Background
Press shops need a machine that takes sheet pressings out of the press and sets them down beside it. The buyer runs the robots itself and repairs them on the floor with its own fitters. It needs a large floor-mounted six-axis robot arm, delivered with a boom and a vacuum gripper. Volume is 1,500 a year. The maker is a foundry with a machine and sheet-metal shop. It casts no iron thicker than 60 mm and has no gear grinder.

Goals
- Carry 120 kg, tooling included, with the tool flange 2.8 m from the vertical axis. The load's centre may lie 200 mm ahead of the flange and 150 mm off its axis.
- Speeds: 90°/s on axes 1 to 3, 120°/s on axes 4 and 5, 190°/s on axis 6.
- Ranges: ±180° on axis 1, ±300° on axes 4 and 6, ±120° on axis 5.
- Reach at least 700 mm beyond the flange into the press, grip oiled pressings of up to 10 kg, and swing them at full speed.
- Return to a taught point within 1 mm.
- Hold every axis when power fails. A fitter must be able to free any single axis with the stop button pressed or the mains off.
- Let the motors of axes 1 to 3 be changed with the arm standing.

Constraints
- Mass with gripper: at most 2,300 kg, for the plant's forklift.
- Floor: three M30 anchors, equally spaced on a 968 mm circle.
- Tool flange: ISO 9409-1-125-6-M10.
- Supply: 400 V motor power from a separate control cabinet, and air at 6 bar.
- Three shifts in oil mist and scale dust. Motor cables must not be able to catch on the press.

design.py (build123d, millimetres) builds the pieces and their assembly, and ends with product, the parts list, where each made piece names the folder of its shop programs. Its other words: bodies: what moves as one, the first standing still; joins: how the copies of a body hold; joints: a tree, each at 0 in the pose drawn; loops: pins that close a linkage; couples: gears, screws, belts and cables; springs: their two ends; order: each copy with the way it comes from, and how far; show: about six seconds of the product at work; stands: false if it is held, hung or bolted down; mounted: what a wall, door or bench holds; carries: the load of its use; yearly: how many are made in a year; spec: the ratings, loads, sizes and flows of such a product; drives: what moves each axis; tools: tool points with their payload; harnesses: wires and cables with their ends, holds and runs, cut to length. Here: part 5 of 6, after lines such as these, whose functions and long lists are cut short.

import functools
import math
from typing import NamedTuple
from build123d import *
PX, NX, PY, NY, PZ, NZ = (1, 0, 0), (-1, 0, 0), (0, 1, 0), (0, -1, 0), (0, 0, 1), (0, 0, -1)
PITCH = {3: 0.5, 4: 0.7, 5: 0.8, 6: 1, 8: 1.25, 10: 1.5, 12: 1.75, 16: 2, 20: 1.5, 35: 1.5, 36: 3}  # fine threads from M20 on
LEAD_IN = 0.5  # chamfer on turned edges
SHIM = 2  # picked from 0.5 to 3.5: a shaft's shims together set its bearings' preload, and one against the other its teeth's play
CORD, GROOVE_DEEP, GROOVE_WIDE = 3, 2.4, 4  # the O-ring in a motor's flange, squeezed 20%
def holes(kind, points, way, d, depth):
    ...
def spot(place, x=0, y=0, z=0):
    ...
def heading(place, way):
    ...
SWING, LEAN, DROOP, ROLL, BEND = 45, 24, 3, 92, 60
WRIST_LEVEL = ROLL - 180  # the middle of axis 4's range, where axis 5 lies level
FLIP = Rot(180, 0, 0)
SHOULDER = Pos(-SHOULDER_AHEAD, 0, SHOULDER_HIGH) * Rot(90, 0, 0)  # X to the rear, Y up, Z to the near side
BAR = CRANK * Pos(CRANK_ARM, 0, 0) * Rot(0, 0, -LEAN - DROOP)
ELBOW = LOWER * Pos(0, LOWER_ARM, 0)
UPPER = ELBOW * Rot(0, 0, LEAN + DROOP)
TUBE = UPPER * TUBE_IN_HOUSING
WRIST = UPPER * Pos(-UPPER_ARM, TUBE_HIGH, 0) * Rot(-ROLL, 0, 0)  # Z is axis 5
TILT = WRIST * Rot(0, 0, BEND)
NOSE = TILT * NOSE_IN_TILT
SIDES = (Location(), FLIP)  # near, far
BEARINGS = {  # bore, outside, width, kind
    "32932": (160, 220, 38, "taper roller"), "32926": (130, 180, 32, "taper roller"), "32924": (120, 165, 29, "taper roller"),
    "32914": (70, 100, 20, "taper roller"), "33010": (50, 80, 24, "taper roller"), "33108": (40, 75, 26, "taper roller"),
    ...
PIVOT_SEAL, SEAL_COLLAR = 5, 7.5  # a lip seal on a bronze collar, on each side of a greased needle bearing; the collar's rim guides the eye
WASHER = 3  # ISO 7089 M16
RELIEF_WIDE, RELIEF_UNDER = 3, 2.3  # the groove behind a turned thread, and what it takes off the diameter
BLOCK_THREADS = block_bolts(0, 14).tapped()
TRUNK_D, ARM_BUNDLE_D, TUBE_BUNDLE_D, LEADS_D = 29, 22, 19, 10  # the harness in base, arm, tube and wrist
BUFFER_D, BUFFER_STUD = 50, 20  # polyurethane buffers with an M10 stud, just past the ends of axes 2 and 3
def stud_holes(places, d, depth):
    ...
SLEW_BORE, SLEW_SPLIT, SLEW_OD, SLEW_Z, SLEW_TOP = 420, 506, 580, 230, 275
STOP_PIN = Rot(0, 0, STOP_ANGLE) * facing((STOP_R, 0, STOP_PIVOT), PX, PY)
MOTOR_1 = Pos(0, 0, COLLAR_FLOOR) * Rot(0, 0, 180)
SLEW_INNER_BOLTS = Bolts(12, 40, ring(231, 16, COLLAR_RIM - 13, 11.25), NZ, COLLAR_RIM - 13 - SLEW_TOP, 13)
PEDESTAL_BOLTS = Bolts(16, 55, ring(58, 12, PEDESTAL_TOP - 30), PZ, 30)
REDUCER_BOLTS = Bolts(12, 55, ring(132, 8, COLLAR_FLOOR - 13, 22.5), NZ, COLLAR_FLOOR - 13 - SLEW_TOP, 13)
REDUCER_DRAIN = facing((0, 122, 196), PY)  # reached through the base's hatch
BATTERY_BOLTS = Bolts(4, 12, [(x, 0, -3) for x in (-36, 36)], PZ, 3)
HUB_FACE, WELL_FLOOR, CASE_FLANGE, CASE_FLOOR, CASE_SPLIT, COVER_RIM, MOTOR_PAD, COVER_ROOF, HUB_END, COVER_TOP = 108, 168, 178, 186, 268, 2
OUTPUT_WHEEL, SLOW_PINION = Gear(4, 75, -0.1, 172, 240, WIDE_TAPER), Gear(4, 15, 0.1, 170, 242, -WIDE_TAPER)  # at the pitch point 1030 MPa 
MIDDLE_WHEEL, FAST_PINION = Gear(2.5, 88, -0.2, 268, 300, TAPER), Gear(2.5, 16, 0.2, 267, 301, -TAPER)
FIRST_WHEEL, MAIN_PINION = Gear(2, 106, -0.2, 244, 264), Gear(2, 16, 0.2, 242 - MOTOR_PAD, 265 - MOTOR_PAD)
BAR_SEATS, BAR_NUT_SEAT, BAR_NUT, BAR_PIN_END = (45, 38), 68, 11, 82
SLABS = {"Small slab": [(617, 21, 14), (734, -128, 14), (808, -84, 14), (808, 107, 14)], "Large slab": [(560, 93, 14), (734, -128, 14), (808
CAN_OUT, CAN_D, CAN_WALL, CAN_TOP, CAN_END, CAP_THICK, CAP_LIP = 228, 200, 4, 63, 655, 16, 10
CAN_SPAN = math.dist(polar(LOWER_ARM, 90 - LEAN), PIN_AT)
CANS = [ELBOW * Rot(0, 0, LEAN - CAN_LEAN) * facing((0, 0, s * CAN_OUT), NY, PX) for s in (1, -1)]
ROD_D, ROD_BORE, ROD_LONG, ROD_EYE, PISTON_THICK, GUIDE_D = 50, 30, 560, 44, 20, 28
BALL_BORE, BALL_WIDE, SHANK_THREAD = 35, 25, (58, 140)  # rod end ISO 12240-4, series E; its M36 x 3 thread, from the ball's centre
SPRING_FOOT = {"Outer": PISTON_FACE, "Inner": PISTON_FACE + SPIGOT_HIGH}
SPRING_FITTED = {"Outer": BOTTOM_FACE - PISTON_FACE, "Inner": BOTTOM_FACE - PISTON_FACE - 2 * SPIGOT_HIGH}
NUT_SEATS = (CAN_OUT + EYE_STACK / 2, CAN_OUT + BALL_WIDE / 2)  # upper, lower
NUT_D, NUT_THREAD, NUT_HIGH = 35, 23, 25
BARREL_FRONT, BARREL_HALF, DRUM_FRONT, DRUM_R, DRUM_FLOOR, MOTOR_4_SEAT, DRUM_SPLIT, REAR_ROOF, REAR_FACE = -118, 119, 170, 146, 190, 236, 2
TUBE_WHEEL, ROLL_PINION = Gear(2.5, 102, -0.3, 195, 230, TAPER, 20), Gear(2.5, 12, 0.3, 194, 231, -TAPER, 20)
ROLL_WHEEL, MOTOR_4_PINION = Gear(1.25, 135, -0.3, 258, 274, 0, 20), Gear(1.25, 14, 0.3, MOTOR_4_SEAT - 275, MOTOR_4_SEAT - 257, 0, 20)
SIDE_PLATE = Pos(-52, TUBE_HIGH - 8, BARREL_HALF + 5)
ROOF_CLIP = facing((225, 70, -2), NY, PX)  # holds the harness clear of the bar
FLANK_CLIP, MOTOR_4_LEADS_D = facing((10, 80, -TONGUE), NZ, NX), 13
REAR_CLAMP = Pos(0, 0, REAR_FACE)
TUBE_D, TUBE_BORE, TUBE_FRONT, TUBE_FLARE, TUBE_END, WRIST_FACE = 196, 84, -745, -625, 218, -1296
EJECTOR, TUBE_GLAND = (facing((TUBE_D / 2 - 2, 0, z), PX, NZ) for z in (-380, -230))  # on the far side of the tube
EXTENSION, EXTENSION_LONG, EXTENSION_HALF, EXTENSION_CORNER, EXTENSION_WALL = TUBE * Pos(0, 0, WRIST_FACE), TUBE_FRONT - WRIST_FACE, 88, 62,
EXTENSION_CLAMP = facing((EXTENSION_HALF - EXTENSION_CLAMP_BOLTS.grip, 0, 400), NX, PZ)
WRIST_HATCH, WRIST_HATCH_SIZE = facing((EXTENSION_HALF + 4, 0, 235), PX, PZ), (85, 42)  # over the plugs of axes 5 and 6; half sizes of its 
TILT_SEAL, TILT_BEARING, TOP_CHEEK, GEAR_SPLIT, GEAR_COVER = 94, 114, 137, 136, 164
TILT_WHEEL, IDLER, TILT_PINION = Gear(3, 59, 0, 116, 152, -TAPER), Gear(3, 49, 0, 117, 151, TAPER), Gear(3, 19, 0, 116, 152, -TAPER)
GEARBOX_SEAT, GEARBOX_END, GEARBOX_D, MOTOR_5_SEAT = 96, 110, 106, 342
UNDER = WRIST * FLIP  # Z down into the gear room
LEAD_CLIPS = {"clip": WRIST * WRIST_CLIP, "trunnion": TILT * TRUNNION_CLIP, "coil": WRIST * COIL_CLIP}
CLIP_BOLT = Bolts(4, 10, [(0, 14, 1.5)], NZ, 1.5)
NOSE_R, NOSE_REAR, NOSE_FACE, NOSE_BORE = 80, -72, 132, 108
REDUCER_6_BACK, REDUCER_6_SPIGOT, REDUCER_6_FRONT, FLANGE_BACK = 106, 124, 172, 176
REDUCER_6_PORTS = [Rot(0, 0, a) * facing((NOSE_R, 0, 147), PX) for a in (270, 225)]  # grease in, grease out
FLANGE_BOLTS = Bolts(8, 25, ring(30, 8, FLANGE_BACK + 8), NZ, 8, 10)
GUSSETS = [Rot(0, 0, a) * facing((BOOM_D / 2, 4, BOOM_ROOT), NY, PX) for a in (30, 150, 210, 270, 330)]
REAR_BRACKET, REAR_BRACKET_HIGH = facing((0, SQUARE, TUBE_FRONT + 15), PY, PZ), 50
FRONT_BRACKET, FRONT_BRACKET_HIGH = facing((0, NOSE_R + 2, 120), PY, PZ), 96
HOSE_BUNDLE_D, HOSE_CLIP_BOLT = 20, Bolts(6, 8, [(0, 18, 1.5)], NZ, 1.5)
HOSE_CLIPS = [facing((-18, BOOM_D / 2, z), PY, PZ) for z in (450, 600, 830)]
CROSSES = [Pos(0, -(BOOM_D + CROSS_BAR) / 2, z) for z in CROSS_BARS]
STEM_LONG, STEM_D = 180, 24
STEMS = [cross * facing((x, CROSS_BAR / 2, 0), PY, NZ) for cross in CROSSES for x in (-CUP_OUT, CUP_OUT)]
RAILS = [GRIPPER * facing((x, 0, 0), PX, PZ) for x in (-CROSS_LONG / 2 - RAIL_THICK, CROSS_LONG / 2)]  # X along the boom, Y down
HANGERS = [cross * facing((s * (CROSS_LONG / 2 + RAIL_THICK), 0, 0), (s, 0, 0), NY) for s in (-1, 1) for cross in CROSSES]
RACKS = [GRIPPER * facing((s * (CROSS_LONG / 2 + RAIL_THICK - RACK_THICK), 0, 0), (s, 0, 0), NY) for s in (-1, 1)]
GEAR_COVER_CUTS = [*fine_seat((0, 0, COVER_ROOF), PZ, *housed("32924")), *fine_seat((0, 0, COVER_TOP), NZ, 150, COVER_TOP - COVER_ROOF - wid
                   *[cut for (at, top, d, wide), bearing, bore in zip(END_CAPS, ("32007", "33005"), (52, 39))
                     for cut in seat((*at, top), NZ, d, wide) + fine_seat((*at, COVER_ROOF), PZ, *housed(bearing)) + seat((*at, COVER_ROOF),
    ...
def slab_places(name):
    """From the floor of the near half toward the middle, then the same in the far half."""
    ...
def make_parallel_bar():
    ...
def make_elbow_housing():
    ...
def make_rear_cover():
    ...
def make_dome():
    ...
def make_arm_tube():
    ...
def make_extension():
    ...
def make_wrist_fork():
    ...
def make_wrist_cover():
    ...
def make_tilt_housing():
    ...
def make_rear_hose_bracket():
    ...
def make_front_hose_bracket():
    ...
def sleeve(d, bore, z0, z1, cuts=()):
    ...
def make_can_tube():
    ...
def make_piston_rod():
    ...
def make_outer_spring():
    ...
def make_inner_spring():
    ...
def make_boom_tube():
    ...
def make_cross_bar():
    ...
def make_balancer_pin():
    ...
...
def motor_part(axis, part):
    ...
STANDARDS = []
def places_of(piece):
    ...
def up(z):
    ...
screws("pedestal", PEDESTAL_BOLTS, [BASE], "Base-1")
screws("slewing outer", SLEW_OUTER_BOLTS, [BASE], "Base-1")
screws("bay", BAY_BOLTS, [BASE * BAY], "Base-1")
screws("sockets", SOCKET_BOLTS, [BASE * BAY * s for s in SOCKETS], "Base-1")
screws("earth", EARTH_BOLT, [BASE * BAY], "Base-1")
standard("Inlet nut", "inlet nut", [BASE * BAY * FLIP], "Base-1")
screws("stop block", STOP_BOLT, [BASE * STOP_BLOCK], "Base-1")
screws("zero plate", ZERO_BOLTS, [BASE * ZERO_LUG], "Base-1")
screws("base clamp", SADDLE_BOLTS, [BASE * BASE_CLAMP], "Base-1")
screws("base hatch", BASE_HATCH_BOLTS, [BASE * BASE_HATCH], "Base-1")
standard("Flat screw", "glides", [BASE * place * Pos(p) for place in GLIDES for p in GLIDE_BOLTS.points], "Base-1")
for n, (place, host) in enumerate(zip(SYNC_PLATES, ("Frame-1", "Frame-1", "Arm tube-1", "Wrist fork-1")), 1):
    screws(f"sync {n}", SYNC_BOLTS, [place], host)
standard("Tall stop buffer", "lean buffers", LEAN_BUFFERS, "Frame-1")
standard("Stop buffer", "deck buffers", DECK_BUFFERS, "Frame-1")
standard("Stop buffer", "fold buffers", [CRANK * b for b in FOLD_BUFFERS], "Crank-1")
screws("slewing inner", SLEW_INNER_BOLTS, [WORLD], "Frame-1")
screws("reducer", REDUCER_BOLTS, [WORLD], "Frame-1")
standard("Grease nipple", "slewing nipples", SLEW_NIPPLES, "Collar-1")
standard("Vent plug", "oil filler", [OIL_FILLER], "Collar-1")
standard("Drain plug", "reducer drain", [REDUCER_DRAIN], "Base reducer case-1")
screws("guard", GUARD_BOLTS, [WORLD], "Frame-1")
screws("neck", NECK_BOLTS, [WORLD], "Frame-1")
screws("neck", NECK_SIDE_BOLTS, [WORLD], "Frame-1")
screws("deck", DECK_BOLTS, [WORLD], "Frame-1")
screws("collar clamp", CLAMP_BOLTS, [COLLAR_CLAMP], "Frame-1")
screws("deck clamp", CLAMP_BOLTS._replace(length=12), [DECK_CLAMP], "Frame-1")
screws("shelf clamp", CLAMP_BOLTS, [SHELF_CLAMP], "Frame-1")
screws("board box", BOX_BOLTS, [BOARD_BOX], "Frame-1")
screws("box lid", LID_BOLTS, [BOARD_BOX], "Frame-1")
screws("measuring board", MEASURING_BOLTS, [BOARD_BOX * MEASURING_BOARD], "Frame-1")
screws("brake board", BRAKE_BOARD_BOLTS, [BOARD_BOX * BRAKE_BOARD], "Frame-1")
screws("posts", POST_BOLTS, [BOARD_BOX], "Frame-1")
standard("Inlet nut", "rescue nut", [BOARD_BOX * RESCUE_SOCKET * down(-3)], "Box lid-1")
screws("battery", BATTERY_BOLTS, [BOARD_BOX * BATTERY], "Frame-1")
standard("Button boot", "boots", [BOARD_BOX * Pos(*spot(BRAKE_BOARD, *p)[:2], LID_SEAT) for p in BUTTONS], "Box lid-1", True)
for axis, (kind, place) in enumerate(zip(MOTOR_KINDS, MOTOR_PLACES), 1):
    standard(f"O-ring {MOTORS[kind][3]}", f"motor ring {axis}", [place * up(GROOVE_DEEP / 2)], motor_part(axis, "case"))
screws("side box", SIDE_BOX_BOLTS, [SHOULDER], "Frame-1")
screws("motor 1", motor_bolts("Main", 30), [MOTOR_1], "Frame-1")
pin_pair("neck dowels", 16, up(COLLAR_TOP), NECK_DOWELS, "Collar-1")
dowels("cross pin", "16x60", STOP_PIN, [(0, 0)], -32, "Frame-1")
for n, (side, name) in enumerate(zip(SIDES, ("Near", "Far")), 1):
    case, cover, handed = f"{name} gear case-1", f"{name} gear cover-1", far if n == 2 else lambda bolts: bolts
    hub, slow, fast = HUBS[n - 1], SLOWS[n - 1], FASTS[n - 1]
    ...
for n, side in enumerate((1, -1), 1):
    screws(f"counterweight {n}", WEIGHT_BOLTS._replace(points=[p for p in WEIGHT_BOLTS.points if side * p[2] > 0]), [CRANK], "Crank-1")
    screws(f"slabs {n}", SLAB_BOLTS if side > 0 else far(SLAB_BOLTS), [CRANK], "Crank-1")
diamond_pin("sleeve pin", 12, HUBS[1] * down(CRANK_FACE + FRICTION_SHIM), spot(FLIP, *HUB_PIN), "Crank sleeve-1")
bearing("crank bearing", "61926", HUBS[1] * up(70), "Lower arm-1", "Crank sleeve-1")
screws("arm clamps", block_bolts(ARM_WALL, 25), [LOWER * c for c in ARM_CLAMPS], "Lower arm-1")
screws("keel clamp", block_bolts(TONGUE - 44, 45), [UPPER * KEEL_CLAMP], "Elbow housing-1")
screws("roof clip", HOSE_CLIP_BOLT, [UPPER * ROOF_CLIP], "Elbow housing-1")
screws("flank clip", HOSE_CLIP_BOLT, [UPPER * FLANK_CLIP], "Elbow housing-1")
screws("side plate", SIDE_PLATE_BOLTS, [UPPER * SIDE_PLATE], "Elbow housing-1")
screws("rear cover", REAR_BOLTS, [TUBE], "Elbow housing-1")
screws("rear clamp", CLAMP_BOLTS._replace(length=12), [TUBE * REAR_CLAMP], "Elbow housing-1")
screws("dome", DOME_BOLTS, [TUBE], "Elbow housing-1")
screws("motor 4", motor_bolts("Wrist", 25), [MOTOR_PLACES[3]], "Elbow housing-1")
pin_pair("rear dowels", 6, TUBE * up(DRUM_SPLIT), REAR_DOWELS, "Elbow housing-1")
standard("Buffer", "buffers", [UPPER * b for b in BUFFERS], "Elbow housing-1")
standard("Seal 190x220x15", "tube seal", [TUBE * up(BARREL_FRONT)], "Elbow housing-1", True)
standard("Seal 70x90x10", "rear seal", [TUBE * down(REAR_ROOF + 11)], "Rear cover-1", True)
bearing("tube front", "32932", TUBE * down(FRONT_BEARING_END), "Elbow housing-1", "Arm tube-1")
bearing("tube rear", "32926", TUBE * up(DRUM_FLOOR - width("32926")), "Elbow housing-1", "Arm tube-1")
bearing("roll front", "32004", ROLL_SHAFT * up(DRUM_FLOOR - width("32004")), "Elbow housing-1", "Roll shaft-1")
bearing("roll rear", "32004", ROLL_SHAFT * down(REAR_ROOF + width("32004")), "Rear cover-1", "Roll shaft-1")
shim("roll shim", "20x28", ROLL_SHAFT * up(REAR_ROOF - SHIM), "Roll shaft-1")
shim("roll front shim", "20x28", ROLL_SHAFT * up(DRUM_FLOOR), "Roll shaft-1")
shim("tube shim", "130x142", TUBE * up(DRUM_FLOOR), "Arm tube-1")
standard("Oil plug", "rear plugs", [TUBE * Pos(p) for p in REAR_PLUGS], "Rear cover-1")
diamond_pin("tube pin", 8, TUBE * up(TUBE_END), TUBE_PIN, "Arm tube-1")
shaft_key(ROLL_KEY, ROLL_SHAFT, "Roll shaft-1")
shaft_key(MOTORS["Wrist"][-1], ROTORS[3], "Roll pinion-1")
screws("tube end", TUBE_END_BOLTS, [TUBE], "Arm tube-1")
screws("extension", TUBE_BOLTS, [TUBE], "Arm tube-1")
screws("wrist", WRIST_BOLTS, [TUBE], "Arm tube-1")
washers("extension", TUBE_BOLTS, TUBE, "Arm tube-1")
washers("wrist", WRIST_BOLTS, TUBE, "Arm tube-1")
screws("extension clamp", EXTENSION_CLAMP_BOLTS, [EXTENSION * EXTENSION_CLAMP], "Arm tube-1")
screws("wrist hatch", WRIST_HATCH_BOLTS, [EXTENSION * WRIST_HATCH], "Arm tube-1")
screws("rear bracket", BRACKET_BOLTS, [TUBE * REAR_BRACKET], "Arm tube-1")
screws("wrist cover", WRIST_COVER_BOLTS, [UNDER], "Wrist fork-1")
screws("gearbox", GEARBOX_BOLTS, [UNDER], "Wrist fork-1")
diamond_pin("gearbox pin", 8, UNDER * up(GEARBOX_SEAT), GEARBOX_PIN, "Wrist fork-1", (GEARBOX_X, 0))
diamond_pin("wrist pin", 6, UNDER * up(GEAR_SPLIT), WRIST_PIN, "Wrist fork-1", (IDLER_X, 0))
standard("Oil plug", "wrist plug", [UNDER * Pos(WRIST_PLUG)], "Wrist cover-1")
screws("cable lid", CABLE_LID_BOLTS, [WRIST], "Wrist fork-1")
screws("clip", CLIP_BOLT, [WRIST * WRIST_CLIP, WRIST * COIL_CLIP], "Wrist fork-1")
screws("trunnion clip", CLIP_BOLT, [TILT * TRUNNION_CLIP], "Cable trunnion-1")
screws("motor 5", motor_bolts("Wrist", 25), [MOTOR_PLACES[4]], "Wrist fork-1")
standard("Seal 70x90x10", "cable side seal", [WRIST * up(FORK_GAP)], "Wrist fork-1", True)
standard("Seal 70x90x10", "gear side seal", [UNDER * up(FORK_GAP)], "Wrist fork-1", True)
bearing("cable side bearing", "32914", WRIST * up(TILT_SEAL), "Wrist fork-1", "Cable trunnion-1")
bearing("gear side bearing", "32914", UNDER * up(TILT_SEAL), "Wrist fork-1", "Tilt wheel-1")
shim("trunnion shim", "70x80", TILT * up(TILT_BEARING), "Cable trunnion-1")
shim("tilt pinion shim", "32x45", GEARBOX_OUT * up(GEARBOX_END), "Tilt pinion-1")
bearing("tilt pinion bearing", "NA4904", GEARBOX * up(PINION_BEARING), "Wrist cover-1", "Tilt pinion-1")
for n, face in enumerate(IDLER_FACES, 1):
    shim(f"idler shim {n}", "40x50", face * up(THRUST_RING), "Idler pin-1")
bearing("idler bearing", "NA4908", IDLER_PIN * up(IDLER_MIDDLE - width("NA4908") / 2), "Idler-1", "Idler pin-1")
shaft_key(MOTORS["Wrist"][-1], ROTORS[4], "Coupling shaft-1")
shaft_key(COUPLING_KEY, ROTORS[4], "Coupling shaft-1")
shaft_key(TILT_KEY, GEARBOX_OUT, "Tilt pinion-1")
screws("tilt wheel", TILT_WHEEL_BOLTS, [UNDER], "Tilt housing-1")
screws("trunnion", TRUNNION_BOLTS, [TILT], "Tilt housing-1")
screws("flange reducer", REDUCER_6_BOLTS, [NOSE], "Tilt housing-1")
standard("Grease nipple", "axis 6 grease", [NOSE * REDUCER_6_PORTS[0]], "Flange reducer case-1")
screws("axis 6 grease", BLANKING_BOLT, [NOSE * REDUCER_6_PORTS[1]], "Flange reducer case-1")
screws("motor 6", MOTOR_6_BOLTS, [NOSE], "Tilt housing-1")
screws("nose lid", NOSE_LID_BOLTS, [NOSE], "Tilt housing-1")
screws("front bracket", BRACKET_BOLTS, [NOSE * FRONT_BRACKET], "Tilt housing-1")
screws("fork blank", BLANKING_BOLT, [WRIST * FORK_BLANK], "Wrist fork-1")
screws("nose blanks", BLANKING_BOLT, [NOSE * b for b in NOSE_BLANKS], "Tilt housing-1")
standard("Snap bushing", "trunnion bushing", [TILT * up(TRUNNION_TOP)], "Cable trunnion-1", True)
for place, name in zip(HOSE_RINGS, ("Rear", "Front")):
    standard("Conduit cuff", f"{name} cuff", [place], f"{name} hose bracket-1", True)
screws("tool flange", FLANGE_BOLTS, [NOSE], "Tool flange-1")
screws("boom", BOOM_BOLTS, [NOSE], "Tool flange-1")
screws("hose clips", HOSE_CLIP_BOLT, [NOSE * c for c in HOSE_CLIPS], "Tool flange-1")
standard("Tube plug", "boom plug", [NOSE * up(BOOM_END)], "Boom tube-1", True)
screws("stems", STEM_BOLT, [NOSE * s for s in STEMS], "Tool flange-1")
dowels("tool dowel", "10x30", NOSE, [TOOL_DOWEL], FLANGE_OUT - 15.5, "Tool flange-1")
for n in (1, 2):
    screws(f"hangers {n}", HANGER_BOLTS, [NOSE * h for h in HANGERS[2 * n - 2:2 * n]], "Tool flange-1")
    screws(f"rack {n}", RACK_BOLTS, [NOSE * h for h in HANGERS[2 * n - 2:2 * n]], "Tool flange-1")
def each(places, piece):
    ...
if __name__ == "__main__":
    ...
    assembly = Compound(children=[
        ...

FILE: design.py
        *each(slab_places("Small slab"), make_small_slab()),  # Small slab
        *each(slab_places("Large slab"), make_large_slab()),  # Large slab
        BAR * make_parallel_bar(),  # Parallel bar-1
        *each([pin * FLIP for pin in BAR_PINS], make_bar_pin()),  # Bar pin
        *each(IDLER_FACES, make_thrust_ring()),  # Thrust ring
        *each([face for faces in PIVOT_FACES.values() for face in faces], make_seal_collar()),  # Seal collar
        *each(PINS, make_balancer_pin()),  # Balancer pin
        *each([ELBOW * side * up(NUT_SEATS[0]) for side in SIDES] + [pin * up(NUT_SEATS[1]) for pin in PINS], make_pin_nut()),  # Pin nut
        *each(EYES, make_can_eye()),  # Can eye
        *each(CANS, make_can_top()),  # Can top
        *each(CANS, make_can_tube()),  # Can tube
        *each(CANS, make_can_bottom()),  # Can bottom
        *each(CANS, make_guide_ring()),  # Guide ring
        *each(CANS, make_guide_tube()),  # Guide tube
        *each(CANS, make_guide_bush()),  # Guide bush
        *each(CANS, make_piston()),  # Piston
        *each(CANS, make_piston_rod()),  # Piston rod
        *each([can * up(SPRING_FOOT["Outer"]) for can in CANS], make_outer_spring()),  # Outer spring
        *each([can * up(SPRING_FOOT["Inner"]) for can in CANS], make_inner_spring()),  # Inner spring
        *each(ROD_ENDS, make_rod_end()),  # Rod end
        *each(ROD_ENDS, make_rod_end_ball()),  # Rod end ball
        UPPER * make_elbow_housing(),  # Elbow housing-1
        UPPER * SIDE_PLATE * make_side_plate(),  # Side plate-1
        UPPER * ROOF_CLIP * make_p_clip(TUBE_BUNDLE_D, HOSE_CLIP_BOLT),  # Roof clip-1
        UPPER * FLANK_CLIP * make_p_clip(MOTOR_4_LEADS_D, HOSE_CLIP_BOLT),  # Flank clip-1
        TUBE * make_rear_cover(),  # Rear cover-1
        TUBE * REAR_CLAMP * make_bulkhead_clamp(TUBE_BUNDLE_D),  # Tube clamp-1
        TUBE * make_dome(),  # Dome-1
        *each(MOTOR_PLACES[3:5], make_motor_case("Wrist")),  # Wrist motor case
        *each(ROTORS[3:5], make_motor_rotor("Wrist")),  # Wrist motor rotor
        *each(MOTOR_PLACES[3:5], make_motor_brake("Wrist")),  # Wrist motor brake
        *each(MOTOR_PLACES[3:5], make_motor_resolver("Wrist")),  # Wrist motor resolver
        ROTORS[3] * make_roll_pinion(),  # Roll pinion-1
        ROLL_SHAFT * make_roll_shaft(),  # Roll shaft-1
        ROLL_SHAFT * make_roll_wheel(),  # Roll wheel-1
        TUBE * make_tube_wheel(),  # Tube wheel-1
        TUBE * make_tube_end(),  # Tube end-1
        TUBE * make_arm_tube(),  # Arm tube-1
        *each([TUBE * up(TUBE_FRONT), TUBE * up(WRIST_FACE)], make_centring_ring()),  # Centring ring
        TUBE * EJECTOR * make_ejector(),  # Ejector-1
        TUBE * TUBE_GLAND * make_cable_gland(),  # Cable gland-1
        EXTENSION * make_extension(),  # Extension-1
        EXTENSION * WRIST_HATCH * make_wrist_hatch(),  # Wrist hatch-1
        EXTENSION * EXTENSION_CLAMP * make_block_clamp(TUBE_BUNDLE_D, BLOCK_THREADS, 24),  # Extension clamp-1
        TUBE * REAR_BRACKET * make_rear_hose_bracket(),  # Rear hose bracket-1
        WRIST * make_wrist_fork(),  # Wrist fork-1
        UNDER * make_wrist_cover(),  # Wrist cover-1
        WRIST * up(TOP_CHEEK) * make_cable_lid(),  # Cable lid-1
        *each(LEAD_CLIPS.values(), make_p_clip(LEADS_D, CLIP_BOLT)),  # P clip
        ROTORS[4] * make_coupling_shaft(),  # Coupling shaft-1
        GEARBOX * make_tilt_gearbox_case(),  # Tilt gearbox case-1
        ROTORS[4] * make_tilt_gearbox_input(),  # Tilt gearbox input-1
        GEARBOX_OUT * make_tilt_gearbox_output(),  # Tilt gearbox output-1
        GEARBOX_OUT * make_tilt_pinion(),  # Tilt pinion-1
        IDLER_PIN * make_idler_pin(),  # Idler pin-1
        IDLER_PIN * Rot(0, 0, IDLER_TURN) * make_idler(),  # Idler-1
        UNDER * make_tilt_wheel(),  # Tilt wheel-1
        TILT * make_cable_trunnion(),  # Cable trunnion-1
        NOSE * make_tilt_housing(),  # Tilt housing-1
        NOSE * up(NOSE_REAR - 3) * make_nose_lid(),  # Nose lid-1
        NOSE * FRONT_BRACKET * make_front_hose_bracket(),  # Front hose bracket-1
        MOTOR_PLACES[5] * make_motor_case("Flange"),  # Flange motor case-1
        ROTORS[5] * make_motor_rotor("Flange"),  # Flange motor rotor-1
        MOTOR_PLACES[5] * make_motor_brake("Flange"),  # Flange motor brake-1
        MOTOR_PLACES[5] * make_motor_resolver("Flange"),  # Flange motor resolver-1
        NOSE * make_flange_reducer_case(),  # Flange reducer case-1
        NOSE * make_flange_reducer_input(),  # Flange reducer input-1
        NOSE * make_flange_reducer_output(),  # Flange reducer output-1
        NOSE * make_tool_flange(),  # Tool flange-1
        NOSE * make_boom_flange(),  # Boom flange-1
        NOSE * make_boom_tube(),  # Boom tube-1
        *each([NOSE * g for g in GUSSETS], make_gusset()),  # Gusset
        *each([NOSE * c for c in HOSE_CLIPS], make_p_clip(HOSE_BUNDLE_D, HOSE_CLIP_BOLT)),  # Hose clip
        *each([NOSE * c for c in CROSSES], make_cross_bar()),  # Cross bar
        *each([NOSE * s for s in STEMS], make_cup_stem()),  # Cup stem
        *each([NOSE * s * up(STEM_LONG) for s in STEMS], make_vacuum_cup()),  # Vacuum cup
        *each(FITTINGS, make_hose_fitting()),  # Hose fitting
        *each([NOSE * r for r in RAILS], make_gripper_rail()),  # Gripper rail
        *each([NOSE * h for h in HANGERS], make_hanger()),  # Hanger
        *each([NOSE * r for r in RACKS], make_gripper_rack()),  # Gripper rack
        *each(places_of("Bearing 32004 inner ring"), make_bearing_ring("32004", False)),  # Bearing 32004 inner ring
        *each(places_of("Bearing 32004 outer ring"), make_bearing_ring("32004", True)),  # Bearing 32004 outer ring
        *each(places_of("Bearing 32007 inner ring"), make_bearing_ring("32007", False)),  # Bearing 32007 inner ring
        *each(places_of("Bearing 32007 outer ring"), make_bearing_ring("32007", True)),  # Bearing 32007 outer ring
        *each(places_of("Bearing 32914 inner ring"), make_bearing_ring("32914", False)),  # Bearing 32914 inner ring
        *each(places_of("Bearing 32914 outer ring"), make_bearing_ring("32914", True)),  # Bearing 32914 outer ring
        *each(places_of("Bearing 32924 inner ring"), make_bearing_ring("32924", False)),  # Bearing 32924 inner ring
        *each(places_of("Bearing 32924 outer ring"), make_bearing_ring("32924", True)),  # Bearing 32924 outer ring
        *each(places_of("Bearing 32926 inner ring"), make_bearing_ring("32926", False)),  # Bearing 32926 inner ring
        *each(places_of("Bearing 32926 outer ring"), make_bearing_ring("32926", True)),  # Bearing 32926 outer ring
        *each(places_of("Bearing 32932 inner ring"), make_bearing_ring("32932", False)),  # Bearing 32932 inner ring
        *each(places_of("Bearing 32932 outer ring"), make_bearing_ring("32932", True)),  # Bearing 32932 outer ring
        *each(places_of("Bearing 33005 inner ring"), make_bearing_ring("33005", False)),  # Bearing 33005 inner ring
        *each(places_of("Bearing 33005 outer ring"), make_bearing_ring("33005", True)),  # Bearing 33005 outer ring
        *each(places_of("Bearing 33010 inner ring"), make_bearing_ring("33010", False)),  # Bearing 33010 inner ring
        *each(places_of("Bearing 33010 outer ring"), make_bearing_ring("33010", True)),  # Bearing 33010 outer ring
        *each(places_of("Bearing 33108 inner ring"), make_bearing_ring("33108", False)),  # Bearing 33108 inner ring
        *each(places_of("Bearing 33108 outer ring"), make_bearing_ring("33108", True)),  # Bearing 33108 outer ring
        *each(places_of("Bearing 61926 inner ring"), make_bearing_ring("61926", False)),  # Bearing 61926 inner ring
        *each(places_of("Bearing 61926 outer ring"), make_bearing_ring("61926", True)),  # Bearing 61926 outer ring
        *each(places_of("Bearing NA4904 inner ring"), make_bearing_ring("NA4904", False)),  # Bearing NA4904 inner ring
        *each(places_of("Bearing NA4904 outer ring"), make_bearing_ring("NA4904", True)),  # Bearing NA4904 outer ring
        *each(places_of("Bearing NA4908 inner ring"), make_bearing_ring("NA4908", False)),  # Bearing NA4908 inner ring
        *each(places_of("Bearing NA4908 outer ring"), make_bearing_ring("NA4908", True)),  # Bearing NA4908 outer ring
        *each(places_of("Bearing NA5908 inner ring"), make_bearing_ring("NA5908", False)),  # Bearing NA5908 inner ring
        *each(places_of("Bearing NA5908 outer ring"), make_bearing_ring("NA5908", True)),  # Bearing NA5908 outer ring
        *each(places_of("Bearing NA6908 inner ring"), make_bearing_ring("NA6908", False)),  # Bearing NA6908 inner ring
        *each(places_of("Bearing NA6908 outer ring"), make_bearing_ring("NA6908", True)),  # Bearing NA6908 outer ring
        *each(places_of("Breather plug"), make_breather_plug(make_oil_plug())),  # Breather plug
        *each(places_of("Buffer"), make_buffer()),  # Buffer
        *each(places_of("Button boot"), make_button_boot()),  # Button boot
        *each(places_of("Cap 50x7"), make_end_cap(50, 7)),  # Cap 50x7
        *each(places_of("Cap 72x9"), make_end_cap(72, 9)),  # Cap 72x9
        *each(places_of("Circlip"), make_circlip()),  # Circlip
        *each(places_of("Conduit cuff"), make_conduit_cuff()),  # Conduit cuff
        *each(places_of("Diamond pin 6x16"), make_diamond_pin(6)),  # Diamond pin 6x16
        *each(places_of("Diamond pin 8x20"), make_diamond_pin(8)),  # Diamond pin 8x20
        *each(places_of("Diamond pin 12x30"), make_diamond_pin(12)),  # Diamond pin 12x30
        *each(places_of("Diamond pin 16x40"), make_diamond_pin(16)),  # Diamond pin 16x40
        *each(places_of("Dowel 6x16"), make_dowel(6, 16)),  # Dowel 6x16
        *each(places_of("Dowel 8x20"), make_dowel(8, 20)),  # Dowel 8x20
        *each(places_of("Dowel 10x30"), make_dowel(10, 30)),  # Dowel 10x30
        *each(places_of("Dowel 16x40"), make_dowel(16, 40)),  # Dowel 16x40
        *each(places_of("Dowel 16x60"), make_dowel(16, 60)),  # Dowel 16x60
        *each(places_of("Drain plug"), make_drain_plug()),  # Drain plug
        *each(places_of("Flat screw"), make_flat_screw()),  # Flat screw
        *each(places_of("Flush nipple"), make_flush_nipple()),  # Flush nipple
        *each(places_of("Grease nipple"), make_grease_nipple_nipple()),  # Grease nipple
        *each(places_of("Inlet nut"), make_inlet_nut()),  # Inlet nut
        *each(places_of("Key 5x5x20"), make_key(5, 5, 20)),  # Key 5x5x20
        *each(places_of("Key 6x6x16"), make_key(6, 6, 16)),  # Key 6x6x16
        *each(places_of("Key 6x6x25"), make_key(6, 6, 25)),  # Key 6x6x25
        *each(places_of("Key 10x8x25"), make_key(10, 8, 25)),  # Key 10x8x25
        *each(places_of("Key 10x8x32"), make_key(10, 8, 32)),  # Key 10x8x32
        *each(places_of("Key 12x8x28"), make_key(12, 8, 28)),  # Key 12x8x28
        *each(places_of("Lock nut"), make_lock_nut()),  # Lock nut
        *each(places_of("Nilos ring"), make_nilos_ring()),  # Nilos ring
        *each(places_of("O-ring 60"), make_o_ring(60)),  # O-ring 60
        *each(places_of("O-ring 80"), make_o_ring(80)),  # O-ring 80
        *each(places_of("O-ring 110"), make_o_ring(110)),  # O-ring 110
        *each(places_of("Oil plug"), make_oil_plug()),  # Oil plug
        *each(places_of("Screw M3x6"), make_screw(3, 6)),  # Screw M3x6
        *each(places_of("Screw M3x8"), make_screw(3, 8)),  # Screw M3x8
        *each(places_of("Screw M4x5"), make_screw(4, 5)),  # Screw M4x5
        *each(places_of("Screw M4x10"), make_screw(4, 10)),  # Screw M4x10
        *each(places_of("Screw M4x12"), make_screw(4, 12)),  # Screw M4x12
        *each(places_of("Screw M5x12"), make_screw(5, 12)),  # Screw M5x12
        *each(places_of("Screw M6x8"), make_screw(6, 8)),  # Screw M6x8
        *each(places_of("Screw M6x12"), make_screw(6, 12)),  # Screw M6x12
        *each(places_of("Screw M6x16"), make_screw(6, 16)),  # Screw M6x16
        *each(places_of("Screw M6x20"), make_screw(6, 20)),  # Screw M6x20
        *each(places_of("Screw M6x25"), make_screw(6, 25)),  # Screw M6x25
        *each(places_of("Screw M6x45"), make_screw(6, 45)),  # Screw M6x45
        *each(places_of("Screw M6x60"), make_screw(6, 60)),  # Screw M6x60
        *each(places_of("Screw M6x90"), make_screw(6, 90)),  # Screw M6x90
        *each(places_of("Screw M8x25"), make_screw(8, 25)),  # Screw M8x25
        *each(places_of("Screw M8x30"), make_screw(8, 30)),  # Screw M8x30
        *each(places_of("Screw M8x35"), make_screw(8, 35)),  # Screw M8x35
        *each(places_of("Screw M8x45"), make_screw(8, 45)),  # Screw M8x45
        *each(places_of("Screw M10x30"), make_screw(10, 30)),  # Screw M10x30
        *each(places_of("Screw M10x40"), make_screw(10, 40)),  # Screw M10x40
        *each(places_of("Screw M10x60"), make_screw(10, 60)),  # Screw M10x60
        *each(places_of("Screw M12x30"), make_screw(12, 30)),  # Screw M12x30
        *each(places_of("Screw M12x40"), make_screw(12, 40)),  # Screw M12x40
        *each(places_of("Screw M12x50"), make_screw(12, 50)),  # Screw M12x50
        *each(places_of("Screw M12x55"), make_screw(12, 55)),  # Screw M12x55
        *each(places_of("Screw M12x70"), make_screw(12, 70)),  # Screw M12x70
        *each(places_of("Screw M12x180"), make_screw(12, 180)),  # Screw M12x180
        *each(places_of("Screw M16x55"), make_screw(16, 55)),  # Screw M16x55
        *each(places_of("Screw M16x60"), make_screw(16, 60)),  # Screw M16x60
        *each(places_of("Screw M16x65"), make_screw(16, 65)),  # Screw M16x65
        *each(places_of("Screw M16x120"), make_screw(16, 120)),  # Screw M16x120
        *each(places_of("Screw M16x260"), make_screw(16, 260)),  # Screw M16x260
        *each(places_of("Screw M16x300"), make_screw(16, 300)),  # Screw M16x300
        *each(places_of("Seal 50x62x5"), make_shaft_seal(50, 62, PIVOT_SEAL)),  # Seal 50x62x5
        *each(places_of("Seal 70x90x10"), make_shaft_seal(70, 90, 10)),  # Seal 70x90x10
        *each(places_of("Seal 120x150x12"), make_shaft_seal(120, 150, 12)),  # Seal 120x150x12
        *each(places_of("Seal 130x160x12"), make_shaft_seal(130, 160, 12)),  # Seal 130x160x12
        *each(places_of("Seal 190x220x15"), make_shaft_seal(190, 220, 15)),  # Seal 190x220x15
        *each(places_of("Shim 20x28"), make_shim(20, 28)),  # Shim 20x28
        *each(places_of("Shim 25x35"), make_shim(25, 35)),  # Shim 25x35
        *each(places_of("Shim 32x45"), make_shim(32, 45)),  # Shim 32x45
        *each(places_of("Shim 35x45"), make_shim(35, 45)),  # Shim 35x45
        *each(places_of("Shim 40x50"), make_shim(40, 50)),  # Shim 40x50
        *each(places_of("Shim 50x58"), make_shim(50, 58)),  # Shim 50x58
        *each(places_of("Shim 70x80"), make_shim(70, 80)),  # Shim 70x80
        *each(places_of("Shim 120x130"), make_shim(120, 130)),  # Shim 120x130
        *each(places_of("Shim 130x142"), make_shim(130, 142)),  # Shim 130x142
        *each(places_of("Snap bushing"), make_snap_bushing()),  # Snap bushing
        *each(places_of("Stop buffer"), make_stop_buffer(25)),  # Stop buffer
        *each(places_of("Tall stop buffer"), make_stop_buffer(45)),  # Tall stop buffer
        *each(places_of("Tube plug"), make_tube_plug()),  # Tube plug
        *each(places_of("Vent plug"), make_breather_plug(make_drain_plug())),  # Vent plug
        *each(places_of("Washer M16"), sleeve(30, 17, 0, WASHER)),  # Washer M16
        *each(places_of("Wrapped bush"), sleeve(GUIDE_D + 4, GUIDE_D + 0.1, 0, 10)),  # Wrapped bush
    ])


# ================================================================ product
ORANGE = "#e8701c paint"
IRON, GREY_IRON, CAST_ALLOY, GEAR_STEEL, SHAFT_STEEL, MILD = "ductile iron", "cast iron", "aluminium A356", "case-hardening steel 16MnCr5", "alloy steel 42CrMo4", "mild steel S235"
MADE = [  # material, finish, pieces
    (IRON, ORANGE, ["Base", "Frame", "Near gear case", "Far gear case", "Near gear cover", "Far gear cover", "Lower arm", "Crank", "Parallel bar", "Elbow housing", "Rear cover", "Arm tube", "Tilt housing"]),
    (IRON, "grey paint", ["Collar"]),
    (GREY_IRON, ORANGE, ["Counterweight", "Far counterweight"]),
    (CAST_ALLOY, ORANGE, ["Side box", "Board box", "Dome", "Extension", "Wrist fork", "Wrist cover"]),
    (GEAR_STEEL, "ground steel", ["Slow shaft", "Fast shaft", "First wheel", "Main pinion", "Roll shaft", "Roll wheel", "Roll pinion", "Tilt pinion"]),
    (SHAFT_STEEL, "ground steel", ["Output wheel", "Middle wheel", "Tube wheel", "Idler", "Tilt wheel"]),
    ("spring steel", "nickel", ["Friction shim"]),
    ("structural steel S355", "ground steel", ["Pedestal shim"]),
    (SHAFT_STEEL, "steel", ["Crank sleeve", "Tube end", "Coupling shaft", "Idler pin", "Cable trunnion"]),
    (SHAFT_STEEL, ORANGE, ["Elbow shaft", "Balancer pin", "Bar pin", "Tool flange"]),
    ("structural steel S355", ORANGE, ["Stop pin", "Stop block", "Can eye", "Can top", "Can tube", "Can bottom", "Boom flange", "Boom tube", "Gusset"]),
    ("structural steel S355", "steel", ["Guide tube", "Centring ring"]),
    ("structural steel S355", "chrome", ["Piston", "Piston rod"]),
    (MILD, ORANGE, ["Pin nut", "Small slab", "Large slab", "Deck plate", "Front deck plate", "Base hatch", "Wrist hatch", "Box lid", "Side plate", "Cable lid", "Nose lid"]),
    (MILD, "zinc steel", ["Guard ring", "Connector plate", "Zero plate", "Sync plate", "Rear hose bracket", "Front hose bracket"]),
    (MILD, "black paint", ["Cross bar", "Gripper rail"]),
    ("aluminium 6061-T6", ORANGE, ["Shoulder cap"]),
    ("aluminium 6061-T6", "aluminium", ["Cup stem", "Hanger", "Gripper rack"]),
    ("phosphor bronze", "bronze", ["Thrust ring", "Seal collar", "Guide bush"]),
    ("rubber NBR", "black rubber", ["Lid gasket"]),
    ("acetal (POM)", "black plastic", ["Guide ring", "Glide plate"]),
    ("spring steel", "blackened steel", ["Outer spring", "Inner spring"]),
    ("FR4", "green", ["Measuring board", "Brake board"]),
]
MOTOR_RATINGS = {"Main": ("5 kW 400 V 9.5 A, 17 N m, peak 52 N m", 20000), "Wrist": ("2 kW 400 V 4.5 A, 7.5 N m, peak 20 N m", 9000), "Flange": ("1 kW 400 V 2.5 A, 3.6 N m, peak 10 N m", 4000)}
BASE_RATIO, TILT_GEARBOX_RATIO, FLANGE_RATIO = 185, 40, 81
PAINTED_SCREWS = ("M5x12", "M6x12", "M6x20", "M8x25", "M8x30", "M8x45", "M10x30", "M12x30", "M12x50")


def threads(cuts):
    return [{"male": False, "d": c.d, "pitch": PITCH[c.d], "from": list(c.at), "to": list(Vector(c.at) + Vector(c.way) * c.depth)} for c in cuts]


def stud(d, length):
    return [{"male": True, "d": d, "pitch": PITCH[d], "from": [0, 0, 0], "to": [0, 0, -length]}]


def unit(bought, material, finish, grams, **more):
    return {"bought": bought, "material": material, "finish": finish, "grams": round(grams, 1), **more}


def standard_entry(piece):
    kind, size = piece.split()[:2]
    if kind == "Screw":
        return {"bought": f"ISO4762 {size} 12.9", "finish": ORANGE if size in PAINTED_SCREWS else "blackened steel"}
    if kind == "O-ring":
        return {"bought": f"ORING {size}x{CORD}", "material": "rubber NBR"}
    if kind == "Bearing":
        bore, d, wide, sort = BEARINGS[size]
        more = {"taper roller": "", "sealed ball": ", clearance C3", "needle roller": ", clearance C3, grease holes in both rings"}[sort]
        return unit(f"{sort} bearing {size}, {bore} x {d} x {wide}{more}", "bearing steel 100Cr6", "ground steel", (d * d - bore * bore) * wide * (0.0018 if "outer" in piece else 0.003))
    a, b, *c = map(int, piece.split()[-1].split("x"))
    if kind == "Diamond":
        return unit(f"hardened locating pin {a} x {b}, m6 shank, g6 diamond head", "steel", "ground steel", a * a * b * 0.005)
    if kind == "Dowel":
        return unit(f"hardened dowel pin ISO 8734 {a} x {b}", "steel", "ground steel", a * a * b * 0.0062)
    if kind == "Shim":
        return unit(f"shim washer {a} x {b} x {SHIM}", "steel", "steel", (b * b - a * a) * SHIM * 0.0062)
    if kind == "Cap":
        return unit(f"gearbox end cap {a} x {b}, nbr on a steel shell", "rubber NBR", ORANGE, a * a * 0.009)
    if kind == "Key":
        return unit(f"parallel key DIN 6885 A {size}", "steel C45", "steel", a * b * c[0] * 0.0073)
    return unit(f"rotary shaft seal {a} x {b} x {c[0]}, type A, nbr", "rubber NBR", "black rubber", (b * b - a * a) * c[0] * 0.0017)


BASE_REDUCER = f"cycloidal reducer, {BASE_RATIO} to 1, 2700 N m, peak 6800 N m"
TILT_GEARBOX = f"right-angle bevel planetary gearbox, {TILT_GEARBOX_RATIO} to 1, 230 N m, peak 520 N m, output on taper rollers for 6 kN radial, peak 12 kN"
FLANGE_REDUCER = f"cycloidal reducer with output bearing, {FLANGE_RATIO} to 1, 260 N m, peak 650 N m"
SLEWING = f"bolted crossed roller bearing {SLEW_BORE} x {SLEW_OD} x {SLEW_TOP - SLEW_Z}, static 560 kN, sealed on both sides, with two grease holes"
ROD_END = "rod end with spherical plain bearing ISO 12240-4 E 35, M36 x 3 shank, with grease nipple"
PIECES = {name: {"folder": name.lower().replace(" ", "_"), "material": material, "finish": finish} for material, finish, names in MADE for name in names}
PIECES |= {f"{kind} motor {part}": unit(f"AC servo motor {rating}, with 24 V brake, resolver and thermistor", "steel", finish, grams * share)
           for kind, (rating, grams) in MOTOR_RATINGS.items() for part, finish, share in (("case", ORANGE, 0.63), ("rotor", "steel", 0.24), ("brake", "blackened steel", 0.11), ("resolver", "copper", 0.02))}
PIECES |= {
    "Slewing outer ring": unit(SLEWING, "bearing steel 100Cr6", "ground steel", 19500),
    "Slewing inner ring": unit(SLEWING, "bearing steel 100Cr6", "ground steel", 21500, threads=threads(SLEW_INNER_BOLTS.tapped())),
    "Base reducer case": unit(BASE_REDUCER, "steel", "blackened steel", 19000, threads=threads(REDUCER_BOLTS.tapped() + stud_holes([REDUCER_DRAIN], 20, 12))),
    "Base reducer output": unit(BASE_REDUCER, "steel", "ground steel", 25000, threads=threads(PEDESTAL_BOLTS.tapped())),
    "Base reducer input": unit(BASE_REDUCER, "steel", "ground steel", 650),
    "Tilt gearbox case": unit(TILT_GEARBOX, "steel", "blackened steel", 4200),
    "Tilt gearbox output": unit(TILT_GEARBOX, "steel", "ground steel", 1900),
    "Tilt gearbox input": unit(TILT_GEARBOX, "steel", "ground steel", 120),
    "Flange reducer case": unit(FLANGE_REDUCER, "steel", "blackened steel", 4600, threads=threads(MOTOR_6_BOLTS.tapped() + stud_holes(REDUCER_6_PORTS, 6, 10))),

    "Flange reducer output": unit(FLANGE_REDUCER, "steel", "ground steel", 2700, threads=threads(FLANGE_BOLTS.tapped())),
    "Flange reducer input": unit(FLANGE_REDUCER, "steel", "ground steel", 180),
    "Rod end": unit(ROD_END, "steel", "zinc steel", 1300, threads=[{"male": True, "d": 36, "pitch": PITCH[36], "from": [0, -SHANK_THREAD[0], 0], "to": [0, -SHANK_THREAD[1], 0]}]),
    "Rod end ball": unit(ROD_END, "bearing steel 100Cr6", "ground steel", 135),
    "Wrapped bush": unit("wrapped bush 28 x 32 x 10, PTFE lined", "phosphor bronze", "bronze", 14),
    "Circlip": unit("bore circlip DIN 472 72 x 2.5, groove 75 x 2.65", "spring steel", "blackened spring steel", 20.1),
    "V ring": unit("V-ring seal 490, nbr", "rubber NBR", "black rubber", 230),
    "Oil plug": unit("screw plug DIN 908 M20 x 1.5 with sealing ring", "steel", ORANGE, 42, threads=stud(20, 14)),
    "Breather plug": unit("breather plug M20 x 1.5 with hexagon socket, sinter filter and sealing ring", "steel", "zinc steel", 40, threads=stud(20, 14)),
    "Grease nipple": unit("grease nipple M6, DIN 71412 A, straight", "zinc steel", "zinc steel", 3.1, threads=stud(6, 5.5)),
    "Flush nipple": unit("drive-in grease nipple 6, DIN 3405 A", "zinc steel", "zinc steel", 1.4),
    "Nilos ring": unit("Nilos sealing ring 33010 AV", "steel", "zinc steel", 8),
    "Flat screw": {"bought": "ISO10642 M5x12", "finish": "blackened steel"},
    "Washer M16": {"bought": "ISO7089 M16", "finish": "blackened steel"},  # 300 HV
    "Stop buffer": unit("polyurethane stop buffer 50 x 25, M10 stud", "rubber", "black rubber", 90, threads=stud(10, BUFFER_STUD)),
    "Tall stop buffer": unit("polyurethane stop buffer 50 x 45, M10 stud", "rubber", "black rubber", 135, threads=stud(10, BUFFER_STUD)),
    "Snap bushing": unit("cable bushing for hole 34", "PA6", "black plastic", 2.5),
    "Conduit cuff": unit("grommet cuff for conduit 48, for hole 52", "rubber NBR", "grey rubber", 16),
    "Drain plug": unit("taper screw plug DIN 906 M20 x 1.5", "steel", ORANGE, 20, threads=stud(20, 10)),
    "Inlet nut": unit("lock nut M20 x 1.5 for bulkhead fittings", "brass", "nickel", 5, threads=threads(holes("tap", [(0, 0, 0)], PZ, 20, 3))),
    "Lock nut": unit("self-locking slotted shaft nut M35 x 1.5", "steel", "zinc steel", 80, threads=threads(holes("tap", [(0, 0, 0)], PZ, NUT_D, BAR_NUT))),
    "Vent plug": unit("taper breather plug M20 x 1.5 with hexagon socket and sinter filter", "steel", "zinc steel", 19, threads=stud(20, 10)),
    "Cable gland": unit("cable gland M10 x 1.5 for cable 3 to 5", "brass", "nickel", 15, threads=stud(10, 8)),
    "Rescue socket": unit("panel connector M12, 4 poles, 60 V 4 A, with leads and cap, M20 x 1.5", "brass", "nickel", 30, threads=stud(20, 9)),
    "Button boot": unit("closed membrane grommet for hole 8, panel 3", "silicone", "black rubber", 0.3),
    "Buffer": unit("rubber buffer 30 x 20, M8 stud", "rubber", "#e8701c rubber", 35, threads=stud(8, 20)),
    "Tube plug": unit("ribbed plug for tube 70 x 6", "LDPE", "black plastic", 22),
    "Vacuum cup": unit("vacuum cup 60 with friction tread for oiled sheet, M10 stud", "rubber NBR", "black rubber", 90, threads=stud(10, 10)),
    "Hose fitting": unit("push-in fitting M8 with sealing ring, for hose 8", "brass", "nickel", 18, threads=stud(8, 6)),
    "Air inlet": unit("bulkhead push-in fitting M20 x 1.5 for hose 8, with coupling nipple", "brass", "nickel", 70, threads=stud(20, 11)),
    "Ejector": unit("compact vacuum ejector 24 V 3 W with normally open suction valve, blow-off valve, built-in check valve that leaves the blow-off free, vacuum switch and silencer, four open ports for hose 8, M20 x 1.5 inlet", "aluminium", "aluminium", 380, threads=stud(20, 11)),
    "Socket": unit("heavy-duty connector, bulkhead housing 16 B with crimp insert, 32 poles and earth, 500 V 16 A", "aluminium", "grey paint", 260),
    "Saddle clamp": unit("split cable clamp 29, two screws", "PP", "black plastic", 45),
    "Trunk clamp": unit("split bulkhead cable clamp 29", "PA6", "black plastic", 25),
    "Bulkhead clamp": unit("split bulkhead cable clamp 22", "PA6", "black plastic", 28),
    "Tube clamp": unit("split bulkhead cable clamp 19", "PA6", "black plastic", 30),
    "Block clamp": unit("split cable clamp 22 with threaded base", "PP", "black plastic", 60, threads=threads(BLOCK_THREADS)),
    "Extension clamp": unit("split cable clamp 19 with threaded base", "PP", "black plastic", 60, threads=threads(BLOCK_THREADS)),
    "P clip": unit("P clip 10 x 12, rubber lined", "steel", "zinc steel", 6),
    "Flank clip": unit("P clip 13 x 12, rubber lined", "steel", "zinc steel", 9),
    "Roof clip": unit("P clip 19 x 12, rubber lined", "steel", "zinc steel", 13),
    "Hose clip": unit("P clip 20 x 12, rubber lined", "steel", "zinc steel", 14),
    "Battery": unit("NiCd battery pack 3.6 V 700 mAh in a holder, with fuse", "ABS", "blue plastic", 90, threads=threads(BATTERY_BOLTS.tapped())),
    "Standoff": unit("hexagon standoff M3 x 10", "brass", "nickel", 1.6, threads=threads(holes("tap", [(0, 0, 0)], PZ, 3, 10))),
}
PIECES["Pin nut"]["threads"] = threads(holes("tap", [(0, 0, 0)], PZ, NUT_D, NUT_THREAD))
for name, z in zip(("Elbow shaft", "Balancer pin"), NUT_SEATS):
    PIECES[name]["threads"] = [{"male": True, "d": NUT_D, "pitch": PITCH[NUT_D], "from": [0, 0, z + NUT_THREAD], "to": [0, 0, z - LEAD_IN + RELIEF_WIDE]}]
PIECES["Bar pin"]["threads"] = [{"male": True, "d": NUT_D, "pitch": PITCH[NUT_D], "from": [0, 0, BAR_PIN_END], "to": [0, 0, BAR_NUT_SEAT]}]
PIECES |= {piece: standard_entry(piece) for piece in (s.name.rpartition("-")[0] for s in STANDARDS) if piece not in PIECES}


def numbered(piece, count):
    return [f"{piece}-{n}" for n in range(1, count + 1)]


def stator(*axes):
    return [motor_part(axis, part) for axis in axes for part in ("case", "brake", "resolver")]


BODIES = {
    "base": ["Base-1", "Connector plate-1", *numbered("Socket", 2), "Air inlet-1", "Stop block-1", "Zero plate-1", "Saddle clamp-1", "Base hatch-1", *numbered("Glide plate", 4),
             "Slewing outer ring-1", "Pedestal shim-1", "Base reducer output-1"],
    "frame": ["Frame-1", "Collar-1", "Slewing inner ring-1", "Base reducer case-1", "V ring-1", "Guard ring-1", "Trunk clamp-1", "Deck plate-1", "Front deck plate-1", *numbered("Bulkhead clamp", 2), "Side box-1", "Board box-1", "Lid gasket-1", "Box lid-1",
              "Measuring board-1", "Brake board-1", *numbered("Standoff", 4), "Battery-1", "Rescue socket-1", *stator(1, 2, 3), "Near gear case-1", "Far gear case-1", "Near gear cover-1", "Far gear cover-1",
              *numbered("Shoulder cap", 2), *numbered("Balancer pin", 2), *numbered("Rod end ball", 2), "Pin nut-3", "Pin nut-4", "Sync plate-1", "Sync plate-2"],
    "stop pin": ["Stop pin-1"],
    "lower arm": ["Lower arm-1", "Output wheel-1", "Friction shim-1", "Block clamp-1", "Block clamp-2", *numbered("Elbow shaft", 2), "Pin nut-1", "Pin nut-2", *numbered("Seal collar", 8)[4:]],
    "crank": ["Crank-1", "Output wheel-2", "Crank sleeve-1", "Friction shim-2", "Friction shim-3", "Counterweight-1", "Far counterweight-1", "Bar pin-1", "Seal collar-1", "Seal collar-2",
              *[copy for name in SLABS for copy in numbered(name, len(slab_places(name)))]],
    "bar": ["Parallel bar-1"],
    "upper arm": ["Elbow housing-1", "Side plate-1", "Rear cover-1", "Tube clamp-1", "Dome-1", "Block clamp-3", "Roof clip-1", "Flank clip-1", "Bar pin-2", "Seal collar-3", "Seal collar-4", *stator(4)],
    "tube": ["Arm tube-1", "Tube wheel-1", "Tube end-1", *numbered("Centring ring", 2), "Ejector-1", "Cable gland-1", "Extension-1", "Extension clamp-1", "Rear hose bracket-1", "Wrist fork-1", "Wrist cover-1", "Cable lid-1", "P clip-1", "P clip-3",
             "Tilt gearbox case-1", "Idler pin-1", *numbered("Thrust ring", 2), "Wrist hatch-1", "Sync plate-3", "Sync plate-4", *stator(5)],
    "tilt housing": ["Tilt housing-1", "Tilt wheel-1", "Cable trunnion-1", "P clip-2", "Nose lid-1", "Front hose bracket-1", "Flange reducer case-1", *stator(6)],
    "flange": ["Tool flange-1", "Flange reducer output-1", "Boom flange-1", "Boom tube-1", *numbered("Gusset", len(GUSSETS)), *numbered("Cross bar", 2), *numbered("Cup stem", 4), *numbered("Vacuum cup", 4),
               *numbered("Hose fitting", 4), *numbered("Hose clip", 3), *numbered("Gripper rail", 2), *numbered("Hanger", 4), *numbered("Gripper rack", 2)],
    "rotor 1": [motor_part(1, "rotor"), "Base reducer input-1"],
    "roll shaft": ["Roll shaft-1", "Roll wheel-1"],
    "rotor 4": [motor_part(4, "rotor"), "Roll pinion-1"],
    "idler": ["Idler-1"],
    "tilt pinion": ["Tilt pinion-1", "Tilt gearbox output-1"],
    "rotor 5": [motor_part(5, "rotor"), "Coupling shaft-1", "Tilt gearbox input-1"],
    "rotor 6": [motor_part(6, "rotor"), "Flange reducer input-1"],
}


def hinge(name, on, moves, place, way=PZ, **more):
    return {"name": name, "type": "hinge", "on": on, "moves": moves, "at": spot(place), "axis": heading(place, way), **more}


def shaft(name, on, place, way=PZ):
    return hinge(name, on, name, place, way)


def mesh(follows, drive, gear, mate, between):
    return {"follows": follows, "drive": drive, "ratio": -mate.teeth / gear.teeth, "between": between}


JOINTS = [
    hinge("axis 1", "base", "frame", up(SLEW_TOP), range=[-180 - SWING, 180 - SWING]),
    hinge("axis 2", "frame", "lower arm", SHOULDER, range=[LEAN - 70, LEAN + 70]),
    hinge("axis 3", "frame", "crank", SHOULDER, range=[-28 - DROOP, 105 - DROOP], after={"axis 2": LEAN + 39}),  # the controller also keeps it within 65 degrees of axis 2
    hinge("elbow", "lower arm", "upper arm", ELBOW),
    hinge("bar", "crank", "bar", BAR),
    hinge("axis 4", "upper arm", "tube", TUBE, range=[WRIST_LEVEL - 300, WRIST_LEVEL + 300]),
    hinge("axis 5", "tube", "tilt housing", WRIST, range=[-120 - BEND, 120 - BEND]),
    hinge("axis 6", "tilt housing", "flange", NOSE * up(FLANGE_BACK), range=[-300, 300]),
    hinge("stop pin", "frame", "stop pin", STOP_PIN, slack=True),
    shaft("rotor 1", "frame", MOTOR_1),
    shaft("roll shaft", "upper arm", ROLL_SHAFT * up(DRUM_SPLIT)),
    shaft("rotor 4", "upper arm", ROTORS[3], NZ),
    shaft("idler", "tube", IDLER_PIN * up(GEAR_SPLIT), NZ),
    shaft("tilt pinion", "tube", GEARBOX * up(GEARBOX_SEAT), NZ),
    shaft("rotor 5", "tube", ROTORS[4]),
    shaft("rotor 6", "tilt housing", ROTORS[5], NZ),
]
COUPLES = [
    {"follows": "rotor 1", "drive": "axis 1", "ratio": -BASE_RATIO, "between": ["Base reducer input-1", "Base reducer output-1"], "unit": True},
    mesh("roll shaft", "axis 4", ROLL_PINION, TUBE_WHEEL, ["Roll shaft-1", "Tube wheel-1"]),
    mesh("rotor 4", "roll shaft", MOTOR_4_PINION, ROLL_WHEEL, ["Roll pinion-1", "Roll wheel-1"]),
    mesh("idler", "axis 5", IDLER, TILT_WHEEL, ["Idler-1", "Tilt wheel-1"]),
    mesh("tilt pinion", "idler", TILT_PINION, IDLER, ["Tilt pinion-1", "Idler-1"]),
    {"follows": "rotor 5", "drive": "tilt pinion", "ratio": TILT_GEARBOX_RATIO, "between": ["Tilt gearbox input-1", "Tilt gearbox output-1"], "unit": True},
    {"follows": "rotor 6", "drive": "axis 6", "ratio": FLANGE_RATIO, "between": ["Flange reducer input-1", "Flange reducer output-1"], "unit": True},
]
LOOPS = [{"between": ["bar", "upper arm"], "at": spot(BAR_PINS[1]), "axis": NY}]
# Wheels, pinions and large bearing rings are shrunk on, not pressed; the reducers' input shafts are keyed and slide into their motors
JOINS = [["V ring-1", "Collar-1", "press"], ["Bar pin-1", "Crank-1", "press"], ["Bar pin-2", "Elbow housing-1", "press"], ["Roll wheel-1", "Roll shaft-1", "press"],
         ["Roll pinion-1", motor_part(4, "rotor"), "press"], ["Coupling shaft-1", motor_part(5, "rotor"), "press"], ["Tilt pinion-1", "Tilt gearbox output-1", "press"], ["Idler pin-1", "Wrist fork-1", "press"],
         *[[piece, "Boom tube-1", "weld"] for piece in ["Boom flange-1", *numbered("Gusset", len(GUSSETS)), *numbered("Cross bar", 2)]],  # MIG fillets
         *[[s.name, s.host, "press"] for s in STANDARDS if s.pressed]]
SPRING_ENDS = []
for n, name in enumerate(("Near", "Far"), 1):
    axis, can = n + 1, CANS[n - 1]
    BODIES |= {f"slow shaft {axis}": [f"Slow shaft-{n}", f"Middle wheel-{n}"], f"fast shaft {axis}": [f"Fast shaft-{n}", f"First wheel-{n}"], f"rotor {axis}": [motor_part(axis, "rotor"), f"Main pinion-{n}"],
               f"can {n}": [f"{piece}-{n}" for piece in ("Can tube", "Can eye", "Can top", "Can bottom", "Guide ring", "Guide tube", "Guide bush", "Outer spring", "Inner spring")],
               f"rod {n}": [f"Piston rod-{n}", f"Piston-{n}", f"Rod end-{n}"]}
    out = (PZ, NZ)[n - 1]
    JOINTS += [shaft(f"slow shaft {axis}", "frame", SLOWS[n - 1] * up(CASE_SPLIT), out), shaft(f"fast shaft {axis}", "frame", FASTS[n - 1] * up(CASE_SPLIT), out), shaft(f"rotor {axis}", "frame", ROTORS[n], out),
               shaft(f"can {n}", "lower arm", can, PY), {"name": f"rod {n}", "type": "slide", "on": f"can {n}", "moves": f"rod {n}", "at": spot(can, z=CAN_END), "axis": heading(can, PZ), "range": [-41, 178]}]
    COUPLES += [mesh(f"slow shaft {axis}", f"axis {axis}", SLOW_PINION, OUTPUT_WHEEL, [f"Slow shaft-{n}", f"Output wheel-{n}"]),
                mesh(f"fast shaft {axis}", f"slow shaft {axis}", FAST_PINION, MIDDLE_WHEEL, [f"Fast shaft-{n}", f"Middle wheel-{n}"]),
                mesh(f"rotor {axis}", f"fast shaft {axis}", MAIN_PINION, FIRST_WHEEL, [f"Main pinion-{n}", f"First wheel-{n}"])]
    LOOPS += [{"between": [f"rod {n}", "frame"], "at": spot(can, z=CAN_SPAN), "axis": NY, "type": "ball"}]
    JOINS += [[f"{a}-{n}", f"{b}-{n}", "press"] for a, b in (("Middle wheel", "Slow shaft"), ("First wheel", "Fast shaft"), ("Guide ring", "Can bottom"),
                                                             ("Guide bush", "Guide tube"), ("Rod end ball", "Balancer pin"))]
    JOINS += [[f"Main pinion-{n}", motor_part(axis, "rotor"), "press"], [f"Shoulder cap-{n}", f"{name} gear cover-1", "press"], [f"Balancer pin-{n}", f"{name} gear case-1", "press"]]
    JOINS += [[f"Circlip-{n}", f"Can bottom-{n}", "snap"]]
    JOINS += [[f"{a}-{n}", f"{b}-{n}", "weld"] for a, b in (("Can eye", "Can top"), ("Guide tube", "Can top"), ("Can top", "Can tube"), ("Can bottom", "Can tube"), ("Piston", "Piston rod"))]  # MIG
    SPRING_ENDS += [{"copy": f"{name} spring-{n}", "from": [f"rod {n}", spot(can, z=foot)], "to": [f"can {n}", spot(can, z=foot + SPRING_FITTED[name])]} for name, foot in SPRING_FOOT.items()]
for members in BODIES.values():
    members += [s.name for s in STANDARDS if s.host in members]
